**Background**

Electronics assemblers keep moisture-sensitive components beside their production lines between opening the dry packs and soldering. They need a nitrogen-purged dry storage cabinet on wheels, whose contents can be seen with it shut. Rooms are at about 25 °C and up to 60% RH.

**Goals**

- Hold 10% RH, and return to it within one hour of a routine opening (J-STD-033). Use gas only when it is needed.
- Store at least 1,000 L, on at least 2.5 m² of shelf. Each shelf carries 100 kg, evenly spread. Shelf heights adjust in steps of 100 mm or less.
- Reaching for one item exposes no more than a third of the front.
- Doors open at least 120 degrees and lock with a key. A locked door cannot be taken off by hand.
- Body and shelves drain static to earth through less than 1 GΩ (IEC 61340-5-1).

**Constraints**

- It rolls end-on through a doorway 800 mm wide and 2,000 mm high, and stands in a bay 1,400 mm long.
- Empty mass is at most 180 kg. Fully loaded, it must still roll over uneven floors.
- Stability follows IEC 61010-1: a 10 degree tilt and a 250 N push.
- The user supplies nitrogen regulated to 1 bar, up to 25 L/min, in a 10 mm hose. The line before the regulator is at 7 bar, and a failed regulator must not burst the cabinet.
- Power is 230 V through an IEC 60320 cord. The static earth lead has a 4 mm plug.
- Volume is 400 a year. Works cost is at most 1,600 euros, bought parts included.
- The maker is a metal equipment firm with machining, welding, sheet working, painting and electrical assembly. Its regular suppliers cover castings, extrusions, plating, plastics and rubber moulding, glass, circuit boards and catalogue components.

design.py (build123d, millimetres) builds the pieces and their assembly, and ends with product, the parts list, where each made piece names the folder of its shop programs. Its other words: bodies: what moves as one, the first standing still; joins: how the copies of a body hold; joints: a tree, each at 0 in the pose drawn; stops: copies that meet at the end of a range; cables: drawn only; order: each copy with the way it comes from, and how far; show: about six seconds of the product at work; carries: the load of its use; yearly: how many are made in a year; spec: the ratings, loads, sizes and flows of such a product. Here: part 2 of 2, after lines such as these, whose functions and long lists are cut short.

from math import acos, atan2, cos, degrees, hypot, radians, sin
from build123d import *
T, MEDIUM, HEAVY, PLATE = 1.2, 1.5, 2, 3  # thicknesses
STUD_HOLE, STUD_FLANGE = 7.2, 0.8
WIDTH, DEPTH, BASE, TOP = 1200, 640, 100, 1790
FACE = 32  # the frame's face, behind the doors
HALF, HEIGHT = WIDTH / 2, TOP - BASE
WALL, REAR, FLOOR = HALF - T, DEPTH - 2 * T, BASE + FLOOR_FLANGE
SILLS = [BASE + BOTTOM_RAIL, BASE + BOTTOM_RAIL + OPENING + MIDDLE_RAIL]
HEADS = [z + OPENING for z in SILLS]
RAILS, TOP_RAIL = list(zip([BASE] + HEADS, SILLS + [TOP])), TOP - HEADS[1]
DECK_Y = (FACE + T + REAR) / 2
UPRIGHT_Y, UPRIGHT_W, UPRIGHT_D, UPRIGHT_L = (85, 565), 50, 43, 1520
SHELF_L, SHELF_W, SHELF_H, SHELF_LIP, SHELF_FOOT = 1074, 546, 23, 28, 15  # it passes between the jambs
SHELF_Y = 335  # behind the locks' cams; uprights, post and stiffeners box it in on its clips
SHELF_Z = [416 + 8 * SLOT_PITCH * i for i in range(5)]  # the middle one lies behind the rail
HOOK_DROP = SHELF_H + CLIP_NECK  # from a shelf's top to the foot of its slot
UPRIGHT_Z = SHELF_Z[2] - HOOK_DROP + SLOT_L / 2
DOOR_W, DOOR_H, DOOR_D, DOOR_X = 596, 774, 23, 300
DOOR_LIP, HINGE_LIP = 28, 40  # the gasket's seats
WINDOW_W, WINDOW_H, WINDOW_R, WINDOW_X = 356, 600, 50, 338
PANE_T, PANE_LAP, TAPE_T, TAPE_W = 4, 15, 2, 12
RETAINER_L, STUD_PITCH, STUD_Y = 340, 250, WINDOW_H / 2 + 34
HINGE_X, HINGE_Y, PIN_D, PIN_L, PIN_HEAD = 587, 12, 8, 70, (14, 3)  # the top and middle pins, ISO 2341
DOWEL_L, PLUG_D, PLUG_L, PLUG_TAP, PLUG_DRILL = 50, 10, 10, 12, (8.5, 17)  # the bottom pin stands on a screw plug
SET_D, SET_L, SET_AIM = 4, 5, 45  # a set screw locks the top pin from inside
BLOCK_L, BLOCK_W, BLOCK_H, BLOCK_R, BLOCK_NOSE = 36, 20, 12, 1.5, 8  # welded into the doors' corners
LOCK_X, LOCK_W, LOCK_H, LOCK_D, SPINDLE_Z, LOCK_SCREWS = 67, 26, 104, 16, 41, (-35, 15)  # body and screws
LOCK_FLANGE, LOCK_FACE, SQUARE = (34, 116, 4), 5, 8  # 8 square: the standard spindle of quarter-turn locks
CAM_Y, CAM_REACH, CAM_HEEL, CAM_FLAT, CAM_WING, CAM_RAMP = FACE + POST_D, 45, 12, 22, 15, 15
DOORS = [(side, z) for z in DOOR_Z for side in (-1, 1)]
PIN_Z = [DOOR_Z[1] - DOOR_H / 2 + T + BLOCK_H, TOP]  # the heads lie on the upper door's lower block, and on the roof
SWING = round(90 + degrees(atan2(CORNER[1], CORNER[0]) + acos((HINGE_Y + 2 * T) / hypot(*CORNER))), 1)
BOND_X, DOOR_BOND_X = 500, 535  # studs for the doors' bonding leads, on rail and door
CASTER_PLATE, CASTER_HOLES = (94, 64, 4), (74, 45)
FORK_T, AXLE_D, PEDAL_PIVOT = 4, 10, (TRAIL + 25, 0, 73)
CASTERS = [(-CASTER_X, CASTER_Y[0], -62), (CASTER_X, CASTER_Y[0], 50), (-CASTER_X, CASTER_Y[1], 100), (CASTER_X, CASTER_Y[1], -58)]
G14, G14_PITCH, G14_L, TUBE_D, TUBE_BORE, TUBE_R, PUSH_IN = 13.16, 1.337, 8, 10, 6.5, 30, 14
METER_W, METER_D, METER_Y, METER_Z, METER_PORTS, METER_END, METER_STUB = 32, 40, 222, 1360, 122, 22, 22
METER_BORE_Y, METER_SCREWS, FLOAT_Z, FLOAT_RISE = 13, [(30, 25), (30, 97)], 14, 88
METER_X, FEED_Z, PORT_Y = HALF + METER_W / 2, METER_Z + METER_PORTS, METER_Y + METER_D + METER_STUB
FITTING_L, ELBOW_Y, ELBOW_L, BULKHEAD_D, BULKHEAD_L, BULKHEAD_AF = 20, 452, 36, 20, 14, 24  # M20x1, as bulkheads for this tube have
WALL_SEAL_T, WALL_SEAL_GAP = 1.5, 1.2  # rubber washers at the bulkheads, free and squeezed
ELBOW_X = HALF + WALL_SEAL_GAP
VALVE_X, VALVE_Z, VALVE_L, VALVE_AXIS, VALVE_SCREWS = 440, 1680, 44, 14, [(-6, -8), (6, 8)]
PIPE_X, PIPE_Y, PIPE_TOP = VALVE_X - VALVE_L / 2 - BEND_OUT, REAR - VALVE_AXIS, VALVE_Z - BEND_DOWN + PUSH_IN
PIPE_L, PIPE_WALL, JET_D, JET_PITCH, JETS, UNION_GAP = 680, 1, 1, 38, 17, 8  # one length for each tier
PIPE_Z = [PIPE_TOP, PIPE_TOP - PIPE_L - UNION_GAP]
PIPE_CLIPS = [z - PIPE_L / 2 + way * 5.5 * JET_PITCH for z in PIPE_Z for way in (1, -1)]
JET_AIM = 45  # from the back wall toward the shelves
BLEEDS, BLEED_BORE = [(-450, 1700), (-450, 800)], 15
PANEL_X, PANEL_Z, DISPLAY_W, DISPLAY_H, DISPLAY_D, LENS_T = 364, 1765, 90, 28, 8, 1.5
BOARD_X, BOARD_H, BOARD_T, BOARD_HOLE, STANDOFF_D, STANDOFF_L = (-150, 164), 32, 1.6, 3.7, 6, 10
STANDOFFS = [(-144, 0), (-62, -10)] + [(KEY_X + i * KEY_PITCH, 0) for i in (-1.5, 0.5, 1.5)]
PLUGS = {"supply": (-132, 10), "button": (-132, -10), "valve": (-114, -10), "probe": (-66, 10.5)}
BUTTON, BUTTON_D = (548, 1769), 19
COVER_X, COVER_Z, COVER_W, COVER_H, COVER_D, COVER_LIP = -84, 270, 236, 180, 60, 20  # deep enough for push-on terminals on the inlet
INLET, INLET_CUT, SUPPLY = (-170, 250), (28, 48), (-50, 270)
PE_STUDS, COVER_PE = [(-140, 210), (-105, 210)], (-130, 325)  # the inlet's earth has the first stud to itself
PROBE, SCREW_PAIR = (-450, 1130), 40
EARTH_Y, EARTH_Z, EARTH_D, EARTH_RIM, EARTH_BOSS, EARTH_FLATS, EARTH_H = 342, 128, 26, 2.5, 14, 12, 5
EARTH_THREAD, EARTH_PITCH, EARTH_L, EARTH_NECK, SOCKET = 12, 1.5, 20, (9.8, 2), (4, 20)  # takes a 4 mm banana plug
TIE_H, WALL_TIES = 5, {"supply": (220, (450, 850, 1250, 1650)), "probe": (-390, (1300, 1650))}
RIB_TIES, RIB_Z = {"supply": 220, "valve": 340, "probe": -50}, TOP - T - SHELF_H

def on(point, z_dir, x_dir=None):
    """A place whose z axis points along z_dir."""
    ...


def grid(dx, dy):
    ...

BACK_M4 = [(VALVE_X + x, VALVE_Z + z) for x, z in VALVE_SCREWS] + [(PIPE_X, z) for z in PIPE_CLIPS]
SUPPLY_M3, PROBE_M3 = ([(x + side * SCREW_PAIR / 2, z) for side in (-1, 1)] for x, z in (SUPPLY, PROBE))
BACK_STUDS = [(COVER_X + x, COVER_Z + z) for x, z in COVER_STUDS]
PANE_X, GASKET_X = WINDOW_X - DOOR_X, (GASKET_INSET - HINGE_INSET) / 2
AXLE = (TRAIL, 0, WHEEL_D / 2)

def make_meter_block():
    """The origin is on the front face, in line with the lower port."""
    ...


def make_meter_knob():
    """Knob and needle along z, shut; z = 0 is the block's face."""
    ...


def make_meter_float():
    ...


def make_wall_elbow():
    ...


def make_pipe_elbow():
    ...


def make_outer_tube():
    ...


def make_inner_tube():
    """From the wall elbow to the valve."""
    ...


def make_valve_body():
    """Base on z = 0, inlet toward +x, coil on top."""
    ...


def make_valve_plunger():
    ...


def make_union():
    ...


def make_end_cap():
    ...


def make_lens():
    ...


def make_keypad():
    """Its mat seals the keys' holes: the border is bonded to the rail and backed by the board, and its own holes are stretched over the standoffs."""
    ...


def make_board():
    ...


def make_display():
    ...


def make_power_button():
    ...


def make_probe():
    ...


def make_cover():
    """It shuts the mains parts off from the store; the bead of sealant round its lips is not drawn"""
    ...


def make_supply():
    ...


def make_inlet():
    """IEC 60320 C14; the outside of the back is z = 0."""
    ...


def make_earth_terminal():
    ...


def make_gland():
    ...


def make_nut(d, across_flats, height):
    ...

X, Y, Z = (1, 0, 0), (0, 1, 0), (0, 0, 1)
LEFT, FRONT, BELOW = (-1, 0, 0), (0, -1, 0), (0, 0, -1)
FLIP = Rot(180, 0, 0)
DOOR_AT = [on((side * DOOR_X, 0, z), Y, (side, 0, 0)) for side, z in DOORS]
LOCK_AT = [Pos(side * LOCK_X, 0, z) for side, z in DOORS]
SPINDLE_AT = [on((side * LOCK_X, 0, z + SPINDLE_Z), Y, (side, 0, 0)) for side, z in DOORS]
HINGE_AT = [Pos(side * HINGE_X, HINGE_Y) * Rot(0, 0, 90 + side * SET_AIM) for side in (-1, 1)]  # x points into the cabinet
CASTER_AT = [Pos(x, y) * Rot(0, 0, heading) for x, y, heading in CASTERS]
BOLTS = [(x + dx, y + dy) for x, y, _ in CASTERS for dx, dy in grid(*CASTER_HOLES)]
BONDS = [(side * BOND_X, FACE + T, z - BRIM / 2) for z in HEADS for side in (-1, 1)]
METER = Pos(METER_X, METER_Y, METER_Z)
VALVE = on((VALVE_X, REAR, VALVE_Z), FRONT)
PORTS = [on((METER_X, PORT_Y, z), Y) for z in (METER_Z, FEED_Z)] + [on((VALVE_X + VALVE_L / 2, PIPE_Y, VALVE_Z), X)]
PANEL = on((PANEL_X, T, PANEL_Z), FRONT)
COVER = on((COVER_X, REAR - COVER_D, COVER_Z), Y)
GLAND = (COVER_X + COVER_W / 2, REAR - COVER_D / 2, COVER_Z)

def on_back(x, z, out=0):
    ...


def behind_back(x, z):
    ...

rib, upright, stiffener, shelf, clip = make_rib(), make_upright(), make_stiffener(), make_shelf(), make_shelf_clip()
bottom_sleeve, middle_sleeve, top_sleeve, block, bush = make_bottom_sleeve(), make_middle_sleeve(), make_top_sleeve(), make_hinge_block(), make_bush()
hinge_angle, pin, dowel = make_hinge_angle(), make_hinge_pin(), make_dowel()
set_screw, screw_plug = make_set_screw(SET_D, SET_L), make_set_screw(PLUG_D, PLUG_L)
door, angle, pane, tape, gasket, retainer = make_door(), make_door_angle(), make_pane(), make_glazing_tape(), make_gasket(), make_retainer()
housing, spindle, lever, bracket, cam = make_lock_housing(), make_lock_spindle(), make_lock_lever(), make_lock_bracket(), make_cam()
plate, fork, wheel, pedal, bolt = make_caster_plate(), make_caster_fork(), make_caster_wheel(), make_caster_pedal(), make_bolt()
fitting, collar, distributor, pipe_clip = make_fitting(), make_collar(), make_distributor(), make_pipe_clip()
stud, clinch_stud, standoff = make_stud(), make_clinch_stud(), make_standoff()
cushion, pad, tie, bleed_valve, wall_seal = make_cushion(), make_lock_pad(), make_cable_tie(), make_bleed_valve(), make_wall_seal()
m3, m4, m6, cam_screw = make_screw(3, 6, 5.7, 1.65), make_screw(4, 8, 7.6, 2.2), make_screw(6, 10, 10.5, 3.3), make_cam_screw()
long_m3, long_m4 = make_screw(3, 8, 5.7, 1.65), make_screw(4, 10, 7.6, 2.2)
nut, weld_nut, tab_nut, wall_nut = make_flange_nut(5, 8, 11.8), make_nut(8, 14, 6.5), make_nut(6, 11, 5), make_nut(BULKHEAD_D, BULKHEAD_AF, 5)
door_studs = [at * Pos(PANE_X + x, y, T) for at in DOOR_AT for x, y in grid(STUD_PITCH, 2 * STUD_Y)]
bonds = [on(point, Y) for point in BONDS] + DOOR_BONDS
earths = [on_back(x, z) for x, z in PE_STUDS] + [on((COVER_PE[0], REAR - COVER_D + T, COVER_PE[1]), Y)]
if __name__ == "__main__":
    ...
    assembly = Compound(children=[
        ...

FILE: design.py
        *[at * on(AXLE, Y) * wheel for at in CASTER_AT],  # Caster wheel
        *[at * Pos(PEDAL_PIVOT) * pedal for at in CASTER_AT],  # Caster pedal
        *[on((x, y, BASE - CASTER_PLATE[2]), BELOW) * bolt for x, y in BOLTS],  # Caster bolt

        *[on((side * (WALL - UPRIGHT_D), y, UPRIGHT_Z), (side, 0, 0), Z) * upright for side in (-1, 1) for y in UPRIGHT_Y],  # Upright
        *[on((side * (WALL - UPRIGHT_D), y + side * HEAVY / 2, z - HOOK_DROP), (0, -side, 0), (side, 0, 0)) * clip
          for z in SHELF_Z for side in (-1, 1) for y in UPRIGHT_Y],  # Shelf clip
        *[on((0, SHELF_Y, z), BELOW) * shelf for z in SHELF_Z],  # Shelf
        *[Pos(0, SHELF_Y, z - SHELF_H) * rib for z in SHELF_Z],  # Rib
        Pos(0, DECK_Y, RIB_Z) * rib,  # Rib-6
        *[at * door for at in DOOR_AT],  # Door
        *[at * Pos((DOOR_LIP - HINGE_LIP) / 2, 0) * Rot(0, 0, a) * Pos(0, DOOR_H / 2 - T) * angle for at in DOOR_AT for a in (0, 180)],  # Door angle
        *[at * Pos(DOOR_W / 2 - T, 0) * Rot(0, 0, -90) * hinge_angle for at in DOOR_AT],  # Hinge angle
        *[at * Pos(PANE_X, 0, T + TAPE_T) * pane for at in DOOR_AT],  # Pane
        *[at * Pos(PANE_X, 0, T) * tape for at in DOOR_AT],  # Glazing tape
        *[at * Pos(PANE_X, way * (WINDOW_H + TAPE_W + 2) / 2, T + TAPE_T + PANE_T) * cushion for at in DOOR_AT for way in (1, -1)],  # Cushion
        *[at * Pos(PANE_X, 0, T) * Rot(0, 0, a) * Pos(0, STUD_Y) * retainer for at in DOOR_AT for a in (0, 180)],  # Retainer
        *[at * stud for at in door_studs],  # Door stud
        *[at * Pos(0, 0, T) * nut for at in door_studs],  # Door nut
        *[at * Pos(GASKET_X, 0, DOOR_D) * gasket for at in DOOR_AT],  # Gasket
        *[at * Pos(HINGE_X - DOOR_X, way * (DOOR_H / 2 - T - BLOCK_H / 2), T) * block for at in DOOR_AT for way in (-1, 1)],  # Hinge block
        *[on((side * HINGE_X, HINGE_Y, z + way * DOOR_H / 2), (0, 0, way)) * bush for side, z in DOORS for way in (-1, 1)],  # Door bush
        *[at * Pos(0, 0, BASE) * bottom_sleeve for at in HINGE_AT],  # Bottom sleeve
        *[at * Pos(0, 0, HEADS[0]) * middle_sleeve for at in HINGE_AT],  # Middle sleeve
        *[at * Pos(0, 0, HEADS[1]) * top_sleeve for at in HINGE_AT],  # Top sleeve
        *[at * Pos(0, 0, z) * pin for z in PIN_Z for at in HINGE_AT],  # Hinge pin
        *[at * on((PIN_D / 2 + SET_L, 0, TOP - TOP_RAIL / 2), X) * set_screw for at in HINGE_AT],  # Pin screw
        *[at * Pos(0, 0, BASE + PLUG_L) * dowel for at in HINGE_AT],  # Bottom pin
        *[at * on((0, 0, BASE), BELOW) * screw_plug for at in HINGE_AT],  # Pin plug
        *[at * housing for at in LOCK_AT],  # Lock housing
        *[at * pad for at in LOCK_AT],  # Lock pad
        *[at * spindle for at in SPINDLE_AT],  # Lock spindle
        *[at * Pos(0, -LOCK_FACE, SPINDLE_Z) * lever for at in LOCK_AT],  # Lock lever
        *[at * on((0, LOCK_D + T, sum(LOCK_SCREWS) / 2), FRONT, Z) * bracket for at in LOCK_AT],  # Lock bracket
        *[at * on((0, LOCK_D + T, z), Y) * m4 for at in LOCK_AT for z in LOCK_SCREWS],  # Lock screw
        *[at * Pos(0, 0, CAM_Y) * cam for at in SPINDLE_AT],  # Cam
        *[at * Pos(0, 0, CAM_Y + HEAVY) * cam_screw for at in SPINDLE_AT],  # Cam screw
        *[at * stud for at in bonds],  # Bond stud
        *[at * Pos(0, 0, STUD_FLANGE) * nut for at in bonds],  # Bond nut
        METER * make_meter_block(),  # Meter block-1
        METER * on((0, 0, 0), Y) * make_meter_knob(),  # Meter knob-1
        METER * Pos(0, METER_BORE_Y, FLOAT_Z) * make_meter_float(),  # Meter float-1
        *[on((WALL, METER_Y + y, METER_Z + z), LEFT) * long_m4 for y, z in METER_SCREWS],  # Meter screw
        *[at * fitting for at in PORTS],  # Fitting
        *[at * Pos(0, 0, FITTING_L) * collar for at in PORTS],  # Fitting collar
        Pos(METER_X, PORT_Y + FITTING_L - PUSH_IN, FEED_Z) * make_outer_tube(),  # Outer tube-1
        on((ELBOW_X, ELBOW_Y, FEED_Z), X) * make_wall_elbow(),  # Wall elbow-1
        on((METER_X, ELBOW_Y - ELBOW_L, FEED_Z), FRONT) * collar,  # Elbow collar-1
        *[at * wall_nut for at in [on((WALL, ELBOW_Y, FEED_Z), LEFT)] + [on_back(x, z) for x, z in BLEEDS]],  # Wall nut
        *[at * wall_seal for at in [on((HALF, ELBOW_Y, FEED_Z), X)] + [behind_back(x, z) for x, z in BLEEDS]],  # Wall seal
        *[behind_back(x, z) * Pos(0, 0, WALL_SEAL_GAP) * bleed_valve for x, z in BLEEDS],  # Bleed valve
        Pos(ELBOW_X, ELBOW_Y, FEED_Z) * make_inner_tube(),  # Inner tube-1
        VALVE * make_valve_body(),  # Valve body-1
        VALVE * make_valve_plunger(),  # Valve plunger-1
        on((VALVE_X - VALVE_L / 2, PIPE_Y, VALVE_Z), LEFT, Z) * make_pipe_elbow(),  # Pipe elbow-1
        *[Pos(PIPE_X, PIPE_Y, z) * Rot(0, 0, JET_AIM) * distributor for z in PIPE_Z],  # Distributor
        Pos(PIPE_X, PIPE_Y, PIPE_Z[1] + UNION_GAP / 2) * make_union(),  # Union-1
        Pos(PIPE_X, PIPE_Y, PIPE_Z[1] - PIPE_L) * make_end_cap(),  # End cap-1
        *[on_back(PIPE_X, z) * pipe_clip for z in PIPE_CLIPS],  # Pipe clip
        *[behind_back(x, z) * m4 for x, z in BACK_M4],  # Back screw
        *[behind_back(x, z) * m3 for x, z in SUPPLY_M3],  # Supply screw
        *[behind_back(x, z) * long_m3 for x, z in PROBE_M3],  # Probe screw
        *[on((x, REAR, z), FRONT, Z) * tie for x, levels in WALL_TIES.values() for z in levels],  # Wall tie
        *[on((x, DECK_Y, RIB_Z), BELOW, Y) * tie for x in RIB_TIES.values()],  # Rib tie
        PANEL * Pos(0, 0, -LENS_T) * make_lens(),  # Lens-1
        PANEL * make_keypad(),  # Keypad-1
        *[PANEL * Pos(x, y) * FLIP * standoff for x, y in STANDOFFS],  # Standoff

        PANEL * Pos(0, 0, -STANDOFF_L - BOARD_T) * make_board(),  # Board-1
        PANEL * Pos(0, 0, -STANDOFF_L) * make_display(),  # Display-1
        *[PANEL * Pos(x, y, -STANDOFF_L - BOARD_T) * FLIP * m3 for x, y in STANDOFFS],  # Board screw
        on((BUTTON[0], 0, BUTTON[1]), FRONT) * make_power_button(),  # Power button-1
        on((BUTTON[0], T, BUTTON[1]), Y) * make_nut(BUTTON_D, 22, 3),  # Button nut-1
        on_back(*PROBE) * make_probe(),  # Probe-1

        on_back(*SUPPLY) * make_supply(),  # Supply-1
        behind_back(*INLET) * make_inlet(),  # Inlet-1
        *[at * stud for at in earths],  # Earth stud
        *[at * Pos(0, 0, STUD_FLANGE) * nut for at in earths],  # Earth nut
        COVER * make_cover(),  # Cover-1
        *[on_back(x, z, -T) * clinch_stud for x, z in BACK_STUDS],  # Cover stud
        *[on_back(x, z, T) * nut for x, z in BACK_STUDS],  # Cover nut
        on(GLAND, X) * make_gland(),  # Gland-1
        Pos(-T, 0) * on(GLAND, LEFT) * make_nut(12, 18, 6),  # Gland nut-1
        on((HALF, EARTH_Y, EARTH_Z), X) * make_earth_terminal(),  # Earth terminal-1
        on((WALL - T, EARTH_Y, EARTH_Z), LEFT) * make_nut(EARTH_THREAD, 18, 6),  # Terminal nut-1
    ])


# ---------------------------------------------------------------- the product

def copies(name, count, lot=1):
    """The lot-th set of count copies of a piece."""
    return [f"{name}-{(lot - 1) * count + k + 1}" for k in range(count)]


def joined(kind, names, other):
    return [[other, name, kind] for name in names]


def put(names, way=None, travel=150, path=None):
    names = [names] if isinstance(names, str) else names
    return {"put": names, "path": path} if path else {"put": names, "from": way, "travel": travel} if way else {"put": names}


def group(name, *steps):
    return {"group": name, "steps": list(steps)}


def made(name, finish="#29272b paint", material="mild steel S235", **more):
    return {name: {"folder": name.lower().replace(" ", "_"), "material": material, "finish": finish, **more}}


def bought(name, finish, material, grams, *threads, **more):
    return {"bought": name, "finish": finish, "material": material, "grams": grams, "threads": list(threads), **more}


def thread(male, d, pitch, start, end):
    return {"male": male, "d": d, "pitch": pitch, "from": start, "to": end}


def along_z(male, d, pitch, start, end, x=0, y=0):
    return thread(male, d, pitch, (x, y, start), (x, y, end))


def sealing_screw(d, pitch, length):
    return bought(f"sealing button head screw M{d}x{length}, with O-ring and locking patch", "stainless steel", "stainless steel 304",
                  round(d * d * length / 100, 1), along_z(True, d, pitch, 0, -length))


def lead(d, finish, *points):
    """A cable on the frame through (point, direction) pairs."""
    return {"d": d, "finish": finish, "through": [["frame", point, way] for point, way in points]}


CASTER = "heavy-duty antistatic swivel caster 75 x 35, polyurethane on iron, total brake, 250 kg"
LOCK = "flush push-button swing handle lock with key, quarter turn, sealed spindle"
ROTAMETER = "acrylic rotameter 0-25 L/min, 7 bar, G1/4, with needle valve"
SOLENOID = "solenoid valve 2/2 normally closed, G1/4, 12 V 4.8 W"
PUSH_FITTING, WALL_ELBOW = "push-in fitting 10 x G1/4", "push-in bulkhead elbow 10, M20x1"
BLUE, STEEL = "#2238c8 plastic", "zinc steel"
WELD_STUD = bought("weld stud ISO 13918 PT M5x10", "steel", "steel", 1.5, along_z(True, 5, 0.8, STUD_FLANGE, 10))
FLANGE_NUT = bought("serrated flange nut DIN 6923 M5", STEEL, "steel", 2, along_z(False, 5, 0.8, 0, 5))
TIE = bought("cable tie on a self-adhesive mount 19 x 19", "black plastic", "PA6", 1)
HOSE = dict(flexible=True, tube=TUBE_D)
G14_MALE, BULKHEAD = along_z(True, G14, G14_PITCH, 0, -G14_L), along_z(True, BULKHEAD_D, 1, 0, -BULKHEAD_L)
M3_PAIR = [along_z(False, 3, 0.5, 0, 9, side * SCREW_PAIR / 2) for side in (-1, 1)]

pieces = {}
for name in ("Left side", "Right side", "Back", "Floor", "Top", "Bottom rail", "Middle rail", "Top rail", "Post tab", "Post", "Caster channel",
             "Stiffener", "Upright", "Shelf", "Rib", "Door", "Door angle", "Retainer", "Cover",
             "Hinge angle", "Hinge block", "Bottom sleeve", "Middle sleeve", "Top sleeve"):
    pieces |= made(name)
for name in ("Shelf clip", "Lock bracket", "Cam"):
    pieces |= made(name, STEEL)
pieces |= made("Distributor", "aluminium", "aluminium 6063-T6") | made("Lens", "clear", "acrylic") | made("Keypad", "#2a8fb8 rubber", "silicone")
pieces |= made("Board", "green", "FR4")
pieces |= made("Earth terminal", "nickel", "brass C360", threads=[along_z(True, EARTH_THREAD, EARTH_PITCH, -EARTH_NECK[1], -EARTH_L)])
pieces |= {name: {"bought": standard} for standard, names in {
    "ISO7380 M3x6": ["Board screw", "Supply screw"], "ISO7380 M4x8": ["Lock screw"], "ISO2338 8x50": ["Bottom pin"],
    "ISO4026 M4x5": ["Pin screw"], "ISO4026 M10x10": ["Pin plug"],  # both set with thread locker
    "STUD M5x10": ["Cover stud"], "GLAND M12": ["Gland"], "ISO4035 M12x1.5": ["Gland nut", "Terminal nut"]}.items() for name in names}
pieces |= {
    "Door stud": WELD_STUD, "Bond stud": WELD_STUD, "Earth stud": WELD_STUD, "Anchor stud": WELD_STUD,
    "Door nut": FLANGE_NUT, "Bond nut": FLANGE_NUT, "Cover nut": FLANGE_NUT, "Earth nut": FLANGE_NUT, "Anchor nut": FLANGE_NUT,
    "Wall tie": TIE, "Rib tie": TIE,
    "Caster bolt": bought("hexagon bolt ISO 4017 M8x12, with locking patch", STEEL, "steel", 11, along_z(True, 8, 1.25, 0, -12)),
    "Door bush": bought("flanged steel-backed dry bush 8 x 10 x 9.5", "steel", "steel", 3),
    "Hinge pin": bought("clevis pin ISO 2341 A 8x70", "blackened steel", "steel", 31),
    "Probe screw": sealing_screw(3, 0.5, 8), "Back screw": sealing_screw(4, 0.7, 8),
    "Meter screw": sealing_screw(4, 0.7, 10), "Post screw": sealing_screw(6, 1, 10),
    "Cam screw": bought("serrated flange screw DIN 6921 M6x8", STEEL, "steel", 7, along_z(True, 6, 1, 0, -8)),
    "Tab nut": bought("weld nut DIN 929 M6", "steel", "steel", 3, along_z(False, 6, 1, 0, 5)),
    "Weld nut": bought("weld nut DIN 929 M8", "steel", "steel", 6, along_z(False, 8, 1.25, 0, 6.5)),
    "Standoff": bought("tapped weld standoff M3x10", "steel", "steel", 1.2, along_z(False, 3, 0.5, STANDOFF_L, STANDOFF_L - 7)),
    "Wall nut": bought("bulkhead nut M20x1", "nickel", "brass", 7, along_z(False, BULKHEAD_D, 1, 0, 5)),
    "Button nut": bought("panel nut M19x1", "nickel", "brass", 3, along_z(False, BUTTON_D, 1, 0, 3)),
    "Caster plate": bought(CASTER, STEEL, "steel", 270), "Caster fork": bought(CASTER, STEEL, "steel", 380),
    "Caster wheel": bought(CASTER, "#a3202a plastic", "TPU", 520), "Caster pedal": bought(CASTER, STEEL, "steel", 60),
    "Pane": bought("toughened glass 386 x 630 x 4, ground edges", "clear", "glass", 2430),
    "Glazing tape": bought("double-sided structural glazing tape 12 x 2", "black rubber", "foam", 30),
    "Cushion": bought("self-adhesive foam strip 12 x 4.5", "black rubber", "foam", 3),
    "Gasket": bought("self-adhesive magnetic door gasket, soft bellows loop 562 x 754, 30 N/m", "black rubber", "rubber EPDM", 330),
    "Post seal": bought("self-adhesive sponge strip 4 x 1.5", "black rubber", "foam", 0.1),
    "Wall seal": bought("rubber sealing washer 20 x 26 x 1.5", "black rubber", "rubber EPDM", 0.3),
    "Lock pad": bought("self-adhesive closed-cell foam pad 34 x 116 x 3", "black rubber", "foam", 0.6),
    "Lock housing": bought(LOCK, "chrome", "zinc", 170, *[thread(False, 4, 0.7, (0, LOCK_D, z), (0, LOCK_D - 9, z)) for z in LOCK_SCREWS]),
    "Lock spindle": bought(LOCK, "chrome", "steel", 30, along_z(False, 6, 1, CAM_Y + HEAVY - 0.2, CAM_Y + HEAVY - 10)),
    "Lock lever": bought(LOCK, "chrome", "zinc", 45),
    "Meter block": bought(ROTAMETER, "clear", "acrylic", 260, thread(False, 8, 1, (0, -10, 0), (0, 9, 0)),
                          *[thread(False, G14, G14_PITCH, (0, PORT_Y - METER_Y, z), (0, PORT_Y - METER_Y - 10, z)) for z in (0, METER_PORTS)],
                          *[thread(False, 4, 0.7, (-METER_W / 2, y, z), (11 - METER_W / 2, y, z)) for y, z in METER_SCREWS]),
    "Meter knob": bought(ROTAMETER, "black plastic", "brass", 30, along_z(True, 8, 1, -12, 8)),
    "Meter float": bought(ROTAMETER, "stainless steel", "stainless steel 304", 2),
    "Fitting": bought(PUSH_FITTING, "brass", "brass", 25, G14_MALE), "Fitting collar": bought(PUSH_FITTING, BLUE, "acetal (POM)", 1),
    "Wall elbow": bought(WALL_ELBOW, "grey plastic", "brass", 45, BULKHEAD), "Elbow collar": bought(WALL_ELBOW, BLUE, "acetal (POM)", 1),
    "Pipe elbow": bought("push-in swivel elbow 10 x G1/4", "grey plastic", "brass", 30, G14_MALE),
    "Union": bought("push-in union 10", "grey plastic", "acetal (POM)", 9),
    "End cap": bought("push-in end cap 10", "grey plastic", "acetal (POM)", 6),
    "Outer tube": bought("polyurethane hose 10 x 6.5, 140 long", "#d5dae0 plastic", "TPU", 8, **HOSE),
    "Inner tube": bought("polyurethane hose 10 x 6.5, 465 long", "#d5dae0 plastic", "TPU", 26, **HOSE),
    "Pipe clip": bought("pipe clip 10 with M4 insert", "black plastic", "PA6", 3, along_z(False, 4, 0.7, 0, 8)),
    "Valve body": bought(SOLENOID, "brass", "brass", 210, *[along_z(False, 4, 0.7, 0, 9, x, y) for x, y in VALVE_SCREWS],
                         *[thread(False, G14, G14_PITCH, (side * VALVE_L / 2, 0, VALVE_AXIS), (side * (VALVE_L / 2 - 10), 0, VALVE_AXIS)) for side in (-1, 1)]),
    "Valve plunger": bought(SOLENOID, "stainless steel", "stainless steel 430", 8),
    "Bleed valve": bought("one-way bleed valve M20x1, opens at 50 Pa", "black plastic", "acetal (POM)", 8, BULKHEAD),
    "Display": bought("four-digit blue LED display with unit signs, 90 x 28, common cathode, 12 pins in rows 22.86 apart",
                      "#10142c plastic", "PC", 18, inside="#58c0ff plastic"),
    "Power button": bought("latching metal push switch 19 mm, with face O-ring, 12 V 3 A", "stainless steel", "stainless steel 304", 18,
                           along_z(True, BUTTON_D, 1, 0, -14)),
    "Probe": bought("humidity and temperature sensor in a vented case, I2C, 5 V, 2% RH", "white plastic", "ABS", 25, *M3_PAIR),
    "Supply": bought("enclosed power supply 230 V to 12 V, 15 W", "aluminium", "aluminium", 130, *M3_PAIR),
    "Inlet": bought("snap-in mains inlet IEC 60320 C14 with switch and 1 A fuse, 250 V", "black plastic", "PA6 V0", 25),
}

SIDES, RAIL_NAMES = ["Left side-1", "Right side-1"], ["Bottom rail-1", "Middle rail-1", "Top rail-1"]
# Laps are spot welded, nuts projection welded, studs stud welded, butt seams and pans' corners TIG welded shut.
# After coating, the lapped seams get a bead of sealant, which is not drawn
joins = [[name, side, "weld"] for side in SIDES for name in ["Floor-1", "Top-1", "Back-1"] + RAIL_NAMES]
joins += joined("weld", ["Floor-1", "Top-1"] + copies("Earth stud", 2) + copies("Anchor stud", 2) + copies("Stiffener", 2), "Back-1")
joins.append(["Earth stud-3", "Cover-1", "weld"])
joins += joined("press", copies("Cover stud", 4), "Back-1")  # self-clinching
joins += joined("weld", ["Bottom rail-1"] + copies("Caster channel", 2), "Floor-1") + joined("weld", ["Top rail-1", "Rib-6"], "Top-1")
joins += [[f"{name}-{i}", f"Post tab-{i}", kind] for name, kind in (("Tab nut", "weld"), ("Post seal", "glue")) for i in (1, 2, 3, 4)]
RAIL_TABS = [[1], [2, 3], [4]]
RAIL_PARTS = [[], copies("Bond stud", 2), copies("Bond stud", 2, 2) + copies("Standoff", 5)]
SLEEVES = [copies(f"{level} sleeve", 2) for level in ("Bottom", "Middle", "Top")]
for name, tabs, parts, sleeves in zip(RAIL_NAMES, RAIL_TABS, RAIL_PARTS, SLEEVES):
    joins += joined("weld", [f"Post tab-{i}" for i in tabs] + parts + sleeves, name)
for i, side in enumerate(SIDES, 1):
    joins += joined("weld", copies("Upright", 2, i), side) + joined("weld", copies("Weld nut", 8, i), f"Caster channel-{i}")
    joins.append([f"Bottom pin-{i}", f"Pin plug-{i}", "rests"])
# These are no press fits: inside a push-in fitting a collet grips the tube and an O-ring seals it
joins += joined("press", ["Fitting-2", "Wall elbow-1"], "Outer tube-1") + joined("press", ["Fitting-3", "Wall elbow-1"], "Inner tube-1")
for i, end in enumerate(["Pipe elbow-1", "End cap-1"], 1):
    joins += joined("press", [end, "Union-1"], f"Distributor-{i}") + joined("clamp", copies("Pipe clip", 2, i), f"Distributor-{i}")
joins += joined("glue", ["Lens-1", "Keypad-1"], "Top rail-1")  # all round, by their self-adhesive borders
joins += joined("glue", copies("Wall tie", 6), "Back-1") + joined("glue", copies("Rib tie", 3), "Rib-6")
joins += [["Display-1", "Board-1", "solder"], ["Inlet-1", "Back-1", "snap"]]

OUT = (0, -800, 0)  # through a door's opening
INTO_RAIL = [(0, 60, 0), (0, 0, -150), OUT]
order = [step for i in (1, 2) for step in (
    group(f"side {i}", put(SIDES[i - 1]), put(copies("Upright", 2, i), (3 - 2 * i, 0, 0))),
    group(f"channel {i}", put(f"Caster channel-{i}"), put(copies("Weld nut", 8, i), Z)))]
order += [group(f"rail {i}", put(name), put(sleeves, Z), put([f"Post tab-{k}" for k in tabs] + parts, Y), put([f"Tab nut-{k}" for k in tabs], Y))
          for i, (name, tabs, parts, sleeves) in enumerate(zip(RAIL_NAMES, RAIL_TABS, RAIL_PARTS, SLEEVES), 1)]
order += [
    group("back", put("Back-1"), put(copies("Cover stud", 4) + copies("Anchor stud", 2), Y), put(copies("Stiffener", 2) + copies("Earth stud", 2), FRONT)),
    group("top", put("Top-1"), put("Rib-6", BELOW)),
    put("Floor-1"), put("@channel 1", BELOW), put("@channel 2", BELOW), put("@side 1", LEFT), put("@side 2", X),
    put("@back", Z, 1800), put("@top", Z), *[put(f"@rail {i}", FRONT) for i in (1, 2, 3)]]

bodies, joints, stops = {"frame": []}, [], []
for i, (x, y, _) in enumerate(CASTERS, 1):
    at, fork, wheel, pedal = CASTER_AT[i - 1], f"Caster fork-{i}", f"Caster wheel-{i}", f"Caster pedal-{i}"
    across = (at * Pos(Y)).position - at.position
    bodies |= {f"fork {i}": [fork], f"wheel {i}": [wheel], f"pedal {i}": [pedal]}
    joints += [
        {"name": f"swivel {i}", "type": "hinge", "on": "frame", "moves": f"fork {i}", "at": (x, y, BASE - 10), "axis": Z},
        {"name": f"wheel {i}", "type": "hinge", "on": f"fork {i}", "moves": f"wheel {i}", "at": (at * Pos(AXLE)).position, "axis": across},
        {"name": f"brake {i}", "type": "hinge", "on": f"fork {i}", "moves": f"pedal {i}", "at": (at * Pos(PEDAL_PIVOT)).position, "axis": across,
         "range": [0, 15], "holds_by": [pedal, fork]}]  # the toggle that holds the pedal and locks the swivel is inside the caster
    order.append(put([f"Caster plate-{i}", fork, wheel, pedal], BELOW))
    order += [put(name, path=[(0, 0, -12.1), (2 * dx, 2 * dy, 0), (0, 0, -150)]) for name, (dx, dy) in zip(copies("Caster bolt", 4, i), grid(*CASTER_HOLES))]

bodies |= {"needle": ["Meter knob-1"], "float": ["Meter float-1"], "plunger": ["Valve plunger-1"]}
joints += [
    {"name": "needle", "type": "screw", "on": "frame", "moves": "needle", "at": METER.position, "axis": FRONT, "pitch": 1, "range": [0, 2160],
     "holds_by": ["Meter knob-1", "Meter block-1"]},
    {"name": "float", "type": "slide", "on": "frame", "moves": "float", "at": (METER_X, METER_Y + METER_BORE_Y, METER_Z + FLOAT_Z), "axis": Z,
     "range": [0, FLOAT_RISE], "holds_by": "load"},
    {"name": "solenoid", "type": "slide", "on": "frame", "moves": "plunger", "at": (VALVE_X, REAR - 30, VALVE_Z), "axis": FRONT, "range": [0, 2],
     "holds_by": ["Valve plunger-1", "Valve body-1"]}]  # the valve's own spring shuts it, and its coil holds it open
FROM_INSIDE = [(-100, 0, 0), OUT]
order += [
    put("Earth terminal-1", X), put("Terminal nut-1", path=[(-30, 0, 0), (0, 0, -150)]),
    group("meter", put(["Meter block-1", "Meter knob-1", "Meter float-1"]), put(["Fitting-1", "Fitting collar-1"], Y), put(["Fitting-2", "Fitting collar-2"], Y),
          put("Outer tube-1", Y, 250), put(["Wall elbow-1", "Elbow collar-1"], Y), put("Wall seal-1", LEFT)),
    put("@meter", X), put(copies("Meter screw", 2) + ["Wall nut-1"], path=FROM_INSIDE),
    put(["Wall seal-2", "Wall seal-3"] + copies("Anchor nut", 2), Y), put(copies("Bleed valve", 2), Y),
    put(["Wall nut-2", "Wall nut-3", "Probe-1", "Supply-1"] + copies("Earth nut", 2), path=[(0, -100, 0), (0, 0, -20), OUT]),
    group("valve", put(["Valve body-1", "Valve plunger-1"]), put(["Fitting-3", "Fitting collar-3"], X), put("Pipe elbow-1", LEFT)),
    put("@valve", path=[(0, -100, 0), (0, 0, -100), OUT]), put(copies("Back screw", 2) + copies("Supply screw", 2) + copies("Probe screw", 2), Y),
    group("pipe 1", put("Distributor-1"), put("Pipe clip-1", Z, 200), put("Pipe clip-2", BELOW, 200)),
    put("@pipe 1", path=[(0, 0, -PUSH_IN - 1), (0, -100, 0), (0, 0, 40), OUT]),
    group("pipe 2", put("Distributor-2"), put("Pipe clip-3", Z, 200), put("Pipe clip-4", BELOW, 200), put("Union-1", Z), put("End cap-1", BELOW)),
    put("@pipe 2", path=[(0, 0, -113), OUT]), put(copies("Back screw", 6)[2:], Y),
    {"put": ["Inner tube-1"], "in_place": "threaded"},  # bent by hand and pushed into its two fittings
    put("Inlet-1", Y), put(copies("Wall tie", 6), FRONT, 800), put(copies("Rib tie", 3), path=[(0, 0, -100), OUT]),
    group("cover", put("Cover-1"), put("Earth stud-3", Y), put("Earth nut-3", Y), put("Gland-1", X), put("Gland nut-1", path=[(-30, 0, 0), (0, 100, 0)])),
    put("@cover", path=[(0, -100, 0), (0, 0, 100), OUT]), put(copies("Cover nut", 4), FRONT, 800),
    put(["Lens-1", "Keypad-1"], path=INTO_RAIL), group("controller", put("Board-1"), put("Display-1", FRONT)), put("@controller", path=INTO_RAIL),
    put(copies("Board screw", 5), path=INTO_RAIL), put("Power button-1", FRONT), put("Button nut-1", path=[(0, 60, 0), (-30, 0, 0), (0, 0, -150), OUT]),
    put(copies("Bond nut", 4), path=INTO_RAIL)]

for i in range(len(SHELF_Z), 0, -1):
    shelf, clips = f"Shelf-{i}", copies("Shelf clip", 4, i)
    joins += [[f"Rib-{i}", shelf, "weld"]] + joined("rests", clips, shelf)
    joins += [[name, upright, "rests"] for name, upright in zip(clips, copies("Upright", 4))]
    order += [put(clips[:2], path=[(0, 0, 7), (10, 0, 0), (0, 0, 110), OUT]), put(clips[2:], path=[(0, 0, 7), (-10, 0, 0), (0, 0, 110), OUT]),
              group(f"shelf {i}", put(shelf), put(f"Rib-{i}", BELOW)), put(f"@shelf {i}", path=[(0, 0, 75), OUT])]
order += [put(copies("Post seal", 4), FRONT), put(copies("Post", 2), FRONT), put(copies("Post screw", 4), FRONT)]

cables = []
for i, (side, z) in enumerate(DOORS, 1):
    door, housing, spindle, lever, pane, gasket = (f"{name}-{i}" for name in ("Door", "Lock housing", "Lock spindle", "Lock lever", "Pane", "Gasket"))
    tape, pad = f"Glazing tape-{i}", f"Lock pad-{i}"
    studs, nuts = (copies(f"Door {name}", 4, i) + [f"Bond {name}-{i + 4}"] for name in ("stud", "nut"))
    angles, blocks, bushes, cushions, retainers, screws = (
        copies(name, 2, i) for name in ("Door angle", "Hinge block", "Door bush", "Cushion", "Retainer", "Lock screw"))
    angles.append(f"Hinge angle-{i}")
    pivot = (side * LOCK_X, -LOCK_FACE, z + SPINDLE_Z)
    bodies |= {f"door {i}": [door, housing, pane, gasket, tape, pad, f"Lock bracket-{i}"] + angles + blocks + cushions + bushes + studs + nuts + retainers + screws,
               f"spindle {i}": [spindle, f"Cam-{i}", f"Cam screw-{i}"], f"lever {i}": [lever]}
    joins += joined("weld", angles + blocks + studs, door) + joined("glue", [tape, gasket, pad], door) + joined("glue", [tape] + cushions, pane)
    joins += [[bush, block, "press"] for bush, block in zip(bushes, blocks[::-side])]
    joints += [
        {"name": f"door {i}", "type": "hinge", "on": "frame", "moves": f"door {i}", "at": (side * HINGE_X, HINGE_Y, z), "axis": (0, 0, side),
         "range": [0, SWING], "after": {f"lever {i}": 30, f"lock {i}": 90}},
        {"name": f"lock {i}", "type": "hinge", "on": f"door {i}", "moves": f"spindle {i}", "at": pivot, "axis": (0, -side, 0),
         "range": [0, 90], "after": {f"lever {i}": 30}, "holds_by": [spindle, housing]},  # its stops are inside the lock, and the folded lever keeps it shut
        {"name": f"lever {i}", "type": "hinge", "on": f"spindle {i}", "moves": f"lever {i}", "at": pivot, "axis": LEFT,
         "range": [0, 30], "holds_by": [lever, spindle]}]  # the lock's own spring lifts it, and the button's catch holds it down
    stops.append({"joint": f"door {i}", "at": SWING, "between": [door, SIDES[side > 0]]})
    order.append(group(f"door {i}", put(door), put(blocks, Y), put(angles[2], Y), put(angles[:2] + studs, Y), put(bushes[0], BELOW), put(bushes[1], Z),
                       put(tape, Y), put(pane, Y), put(cushions, Y), put(retainers, Y), put(nuts, Y), put(gasket, Y), put(pad, FRONT),
                       put([housing, spindle, lever], FRONT), put(f"Lock bracket-{i}", Y), put(screws, Y), put(f"Cam-{i}", Y), put(f"Cam screw-{i}", Y)))
    x, _, top = BONDS[i - 1]
    cables.append({"d": 2.5, "finish": "green plastic", "through": [
        [f"door {i}", (side * DOOR_BOND_X, T + 4, z + STUD_Y), Y], ["frame", (side * (BOND_X + 30), FACE + 20, top - 130), Y],
        ["frame", (x, FACE + T + 4, top), FRONT]]})

# The upper door hangs on the top and middle pins. The middle pin is lifted while the lower door slides in, and drops into it.
for i, side in enumerate((-1, 1), 1):
    bodies[f"middle pin {i}"] = [f"Hinge pin-{i}"]  # greased, and kept by its weight; it can be reached only with a door open
    joints.append({"name": f"middle pin {i}", "type": "hinge", "on": "frame", "moves": f"middle pin {i}", "at": (side * HINGE_X, HINGE_Y, SILLS[1]), "axis": Z,
                   "lifts_off": True})
    slide_in, inward = [(side * 20, 0, 0), (0, -150, 0)], (-side * 100, 0, 0)
    order += [put(f"@door {i + 2}", path=slide_in), put(f"Hinge pin-{i + 2}", Z),
              put(f"Hinge pin-{i}", path=[(0, 0, 90), (-side * 40, 0, 0), (0, 35, 0), inward, (0, 0, -500), OUT]),
              put(f"Pin screw-{i}", path=[(-side * 28, 28, 0), inward, (0, 0, -1200), OUT]),
              put(f"@door {i}", path=slide_in) | {"aside": {f"Hinge pin-{i}": (0, 0, 16)}}, put(f"Bottom pin-{i}", BELOW, 80), put(f"Pin plug-{i}", BELOW, 80)]


def plug(name):
    return (PANEL_X + PLUGS[name][0], T + STANDOFF_L + BOARD_T, PANEL_Z + PLUGS[name][1])

def to_plug(name, x):
    """Through its ties, up the back wall and under the top's rib, to a plug of the board."""
    z, levels = RIB_Z - TIE_H, WALL_TIES[name][1] if name in WALL_TIES else ()
    return [((x, REAR - TIE_H, level), Z) for level in levels] + [
        (point, FRONT) for point in ((x, REAR - 70, z), (RIB_TIES[name], DECK_Y, z), (plug(name)[0], 60, z), plug(name))]


TERMINALS, TAGS = (SUPPLY[0] - 41, REAR - 8), REAR + T - 30
# The inlet's three wires run straight off its tabs, in insulated 4.8 push-on terminals, and turn 20 further on
cables += [lead(2.5, colour, ((INLET[0] + 7 * k, TAGS, INLET[1]), FRONT), ((INLET[0] + 7 * k, TAGS - 22, INLET[1] + 12), Z),
                ((*TERMINALS, SUPPLY[1] + 8 + 8 * k), X))
           for k, colour in ((-1, "brown plastic"), (1, "blue plastic"))]
cables += [lead(2.5, "green plastic", *start, ((x, REAR - 4, z), BELOW)) for start, (x, z) in (
    ([((INLET[0], TAGS, INLET[1]), FRONT), ((INLET[0], TAGS - 22, INLET[1] - 12), BELOW)], PE_STUDS[0]),
    ([((*TERMINALS, SUPPLY[1] - 16), LEFT)], PE_STUDS[1]), ([((COVER_PE[0], REAR - COVER_D + T + 4, COVER_PE[1]), BELOW)], PE_STUDS[1]))]
cables += [
    lead(5, "black rubber", ((*TERMINALS, SUPPLY[1] - 8), LEFT), ((SUPPLY[0] - 20, REAR - 12, SUPPLY[1] - 40), X), ((GLAND[0] - 10, *GLAND[1:]), X),
         ((GLAND[0] + 24, *GLAND[1:]), X), *to_plug("supply", WALL_TIES["supply"][0])),
    lead(4, "black rubber", ((VALVE_X, REAR - 45, VALVE_Z + 11), Z), *to_plug("valve", VALVE_X - 20)),
    lead(4, "black rubber", ((PROBE[0] + 20, REAR - 8, PROBE[1] + 15), Z), *to_plug("probe", WALL_TIES["probe"][0]))]
cables += [lead(1.6, "red plastic", ((BUTTON[0] + 4 * k, 26, BUTTON[1]), Y), ((BUTTON[0] - 40, 27, PANEL_Z - 12 + 2 * k), LEFT),
                ((plug("button")[0] + 1.25 * k, *plug("button")[1:]), FRONT)) for k in (-1, 1)]

product = {
    "name": "Four-door nitrogen dry storage cabinet", "yearly": 400,
    "pieces": pieces, "bodies": bodies, "joins": joins, "joints": joints, "stops": stops, "cables": cables, "order": order,
    "carries": [{"on": copies("Shelf", len(SHELF_Z)), "newtons": 980 * len(SHELF_Z)}],  # 100 kg a shelf, evenly spread
    "show": [{"light": True, "seconds": 0.3}]
    + [{"move": {f"{joint} {i}": to for i in (1, 2, 3, 4)}, "seconds": seconds} for joint, to, seconds in (
        ("lever", 30, 0.4), ("lock", 90, 0.5), ("door", 110, 1.5), ("door", 0, 1.3), ("lock", 0, 0.5), ("lever", 0, 0.4))]
    + [{"move": {"solenoid": 2, "needle": 1440, "float": 60}, "seconds": 1.3}],
    "spec": {"size": [WIDTH + METER_W, DEPTH + 28, TOP + PIN_HEAD[1]], "volts": 230, "watts": 8,  # over pedals, bleed valves and the pins' heads
             "mates": [["Meter block-1", "G1/4"]],  # the user's 10 mm hose goes into the push-in fitting in this port
             "loads": [{"joint": "door 4", "newtons": 150}],  # a hand that pushes the door against its stop
             # The two valves of the one passage from inlet to jets, each from port to port
             "flows": [{"of": "nitrogen", "bar": 1, "in": (METER_X, PORT_Y + 2, METER_Z), "out": (METER_X, PORT_Y + 2, FEED_Z), "bore": 2,
                        "open": {"needle": 2160, "float": 60}, "shut": {"needle": 0, "float": 60}},
                       {"of": "nitrogen", "bar": 1, "in": (VALVE_X + VALVE_L / 2, PIPE_Y, VALVE_Z), "out": (VALVE_X - VALVE_L / 2, PIPE_Y, VALVE_Z), "bore": 2,
                        "open": {"solenoid": 2}, "shut": {"solenoid": 0}}]},
}
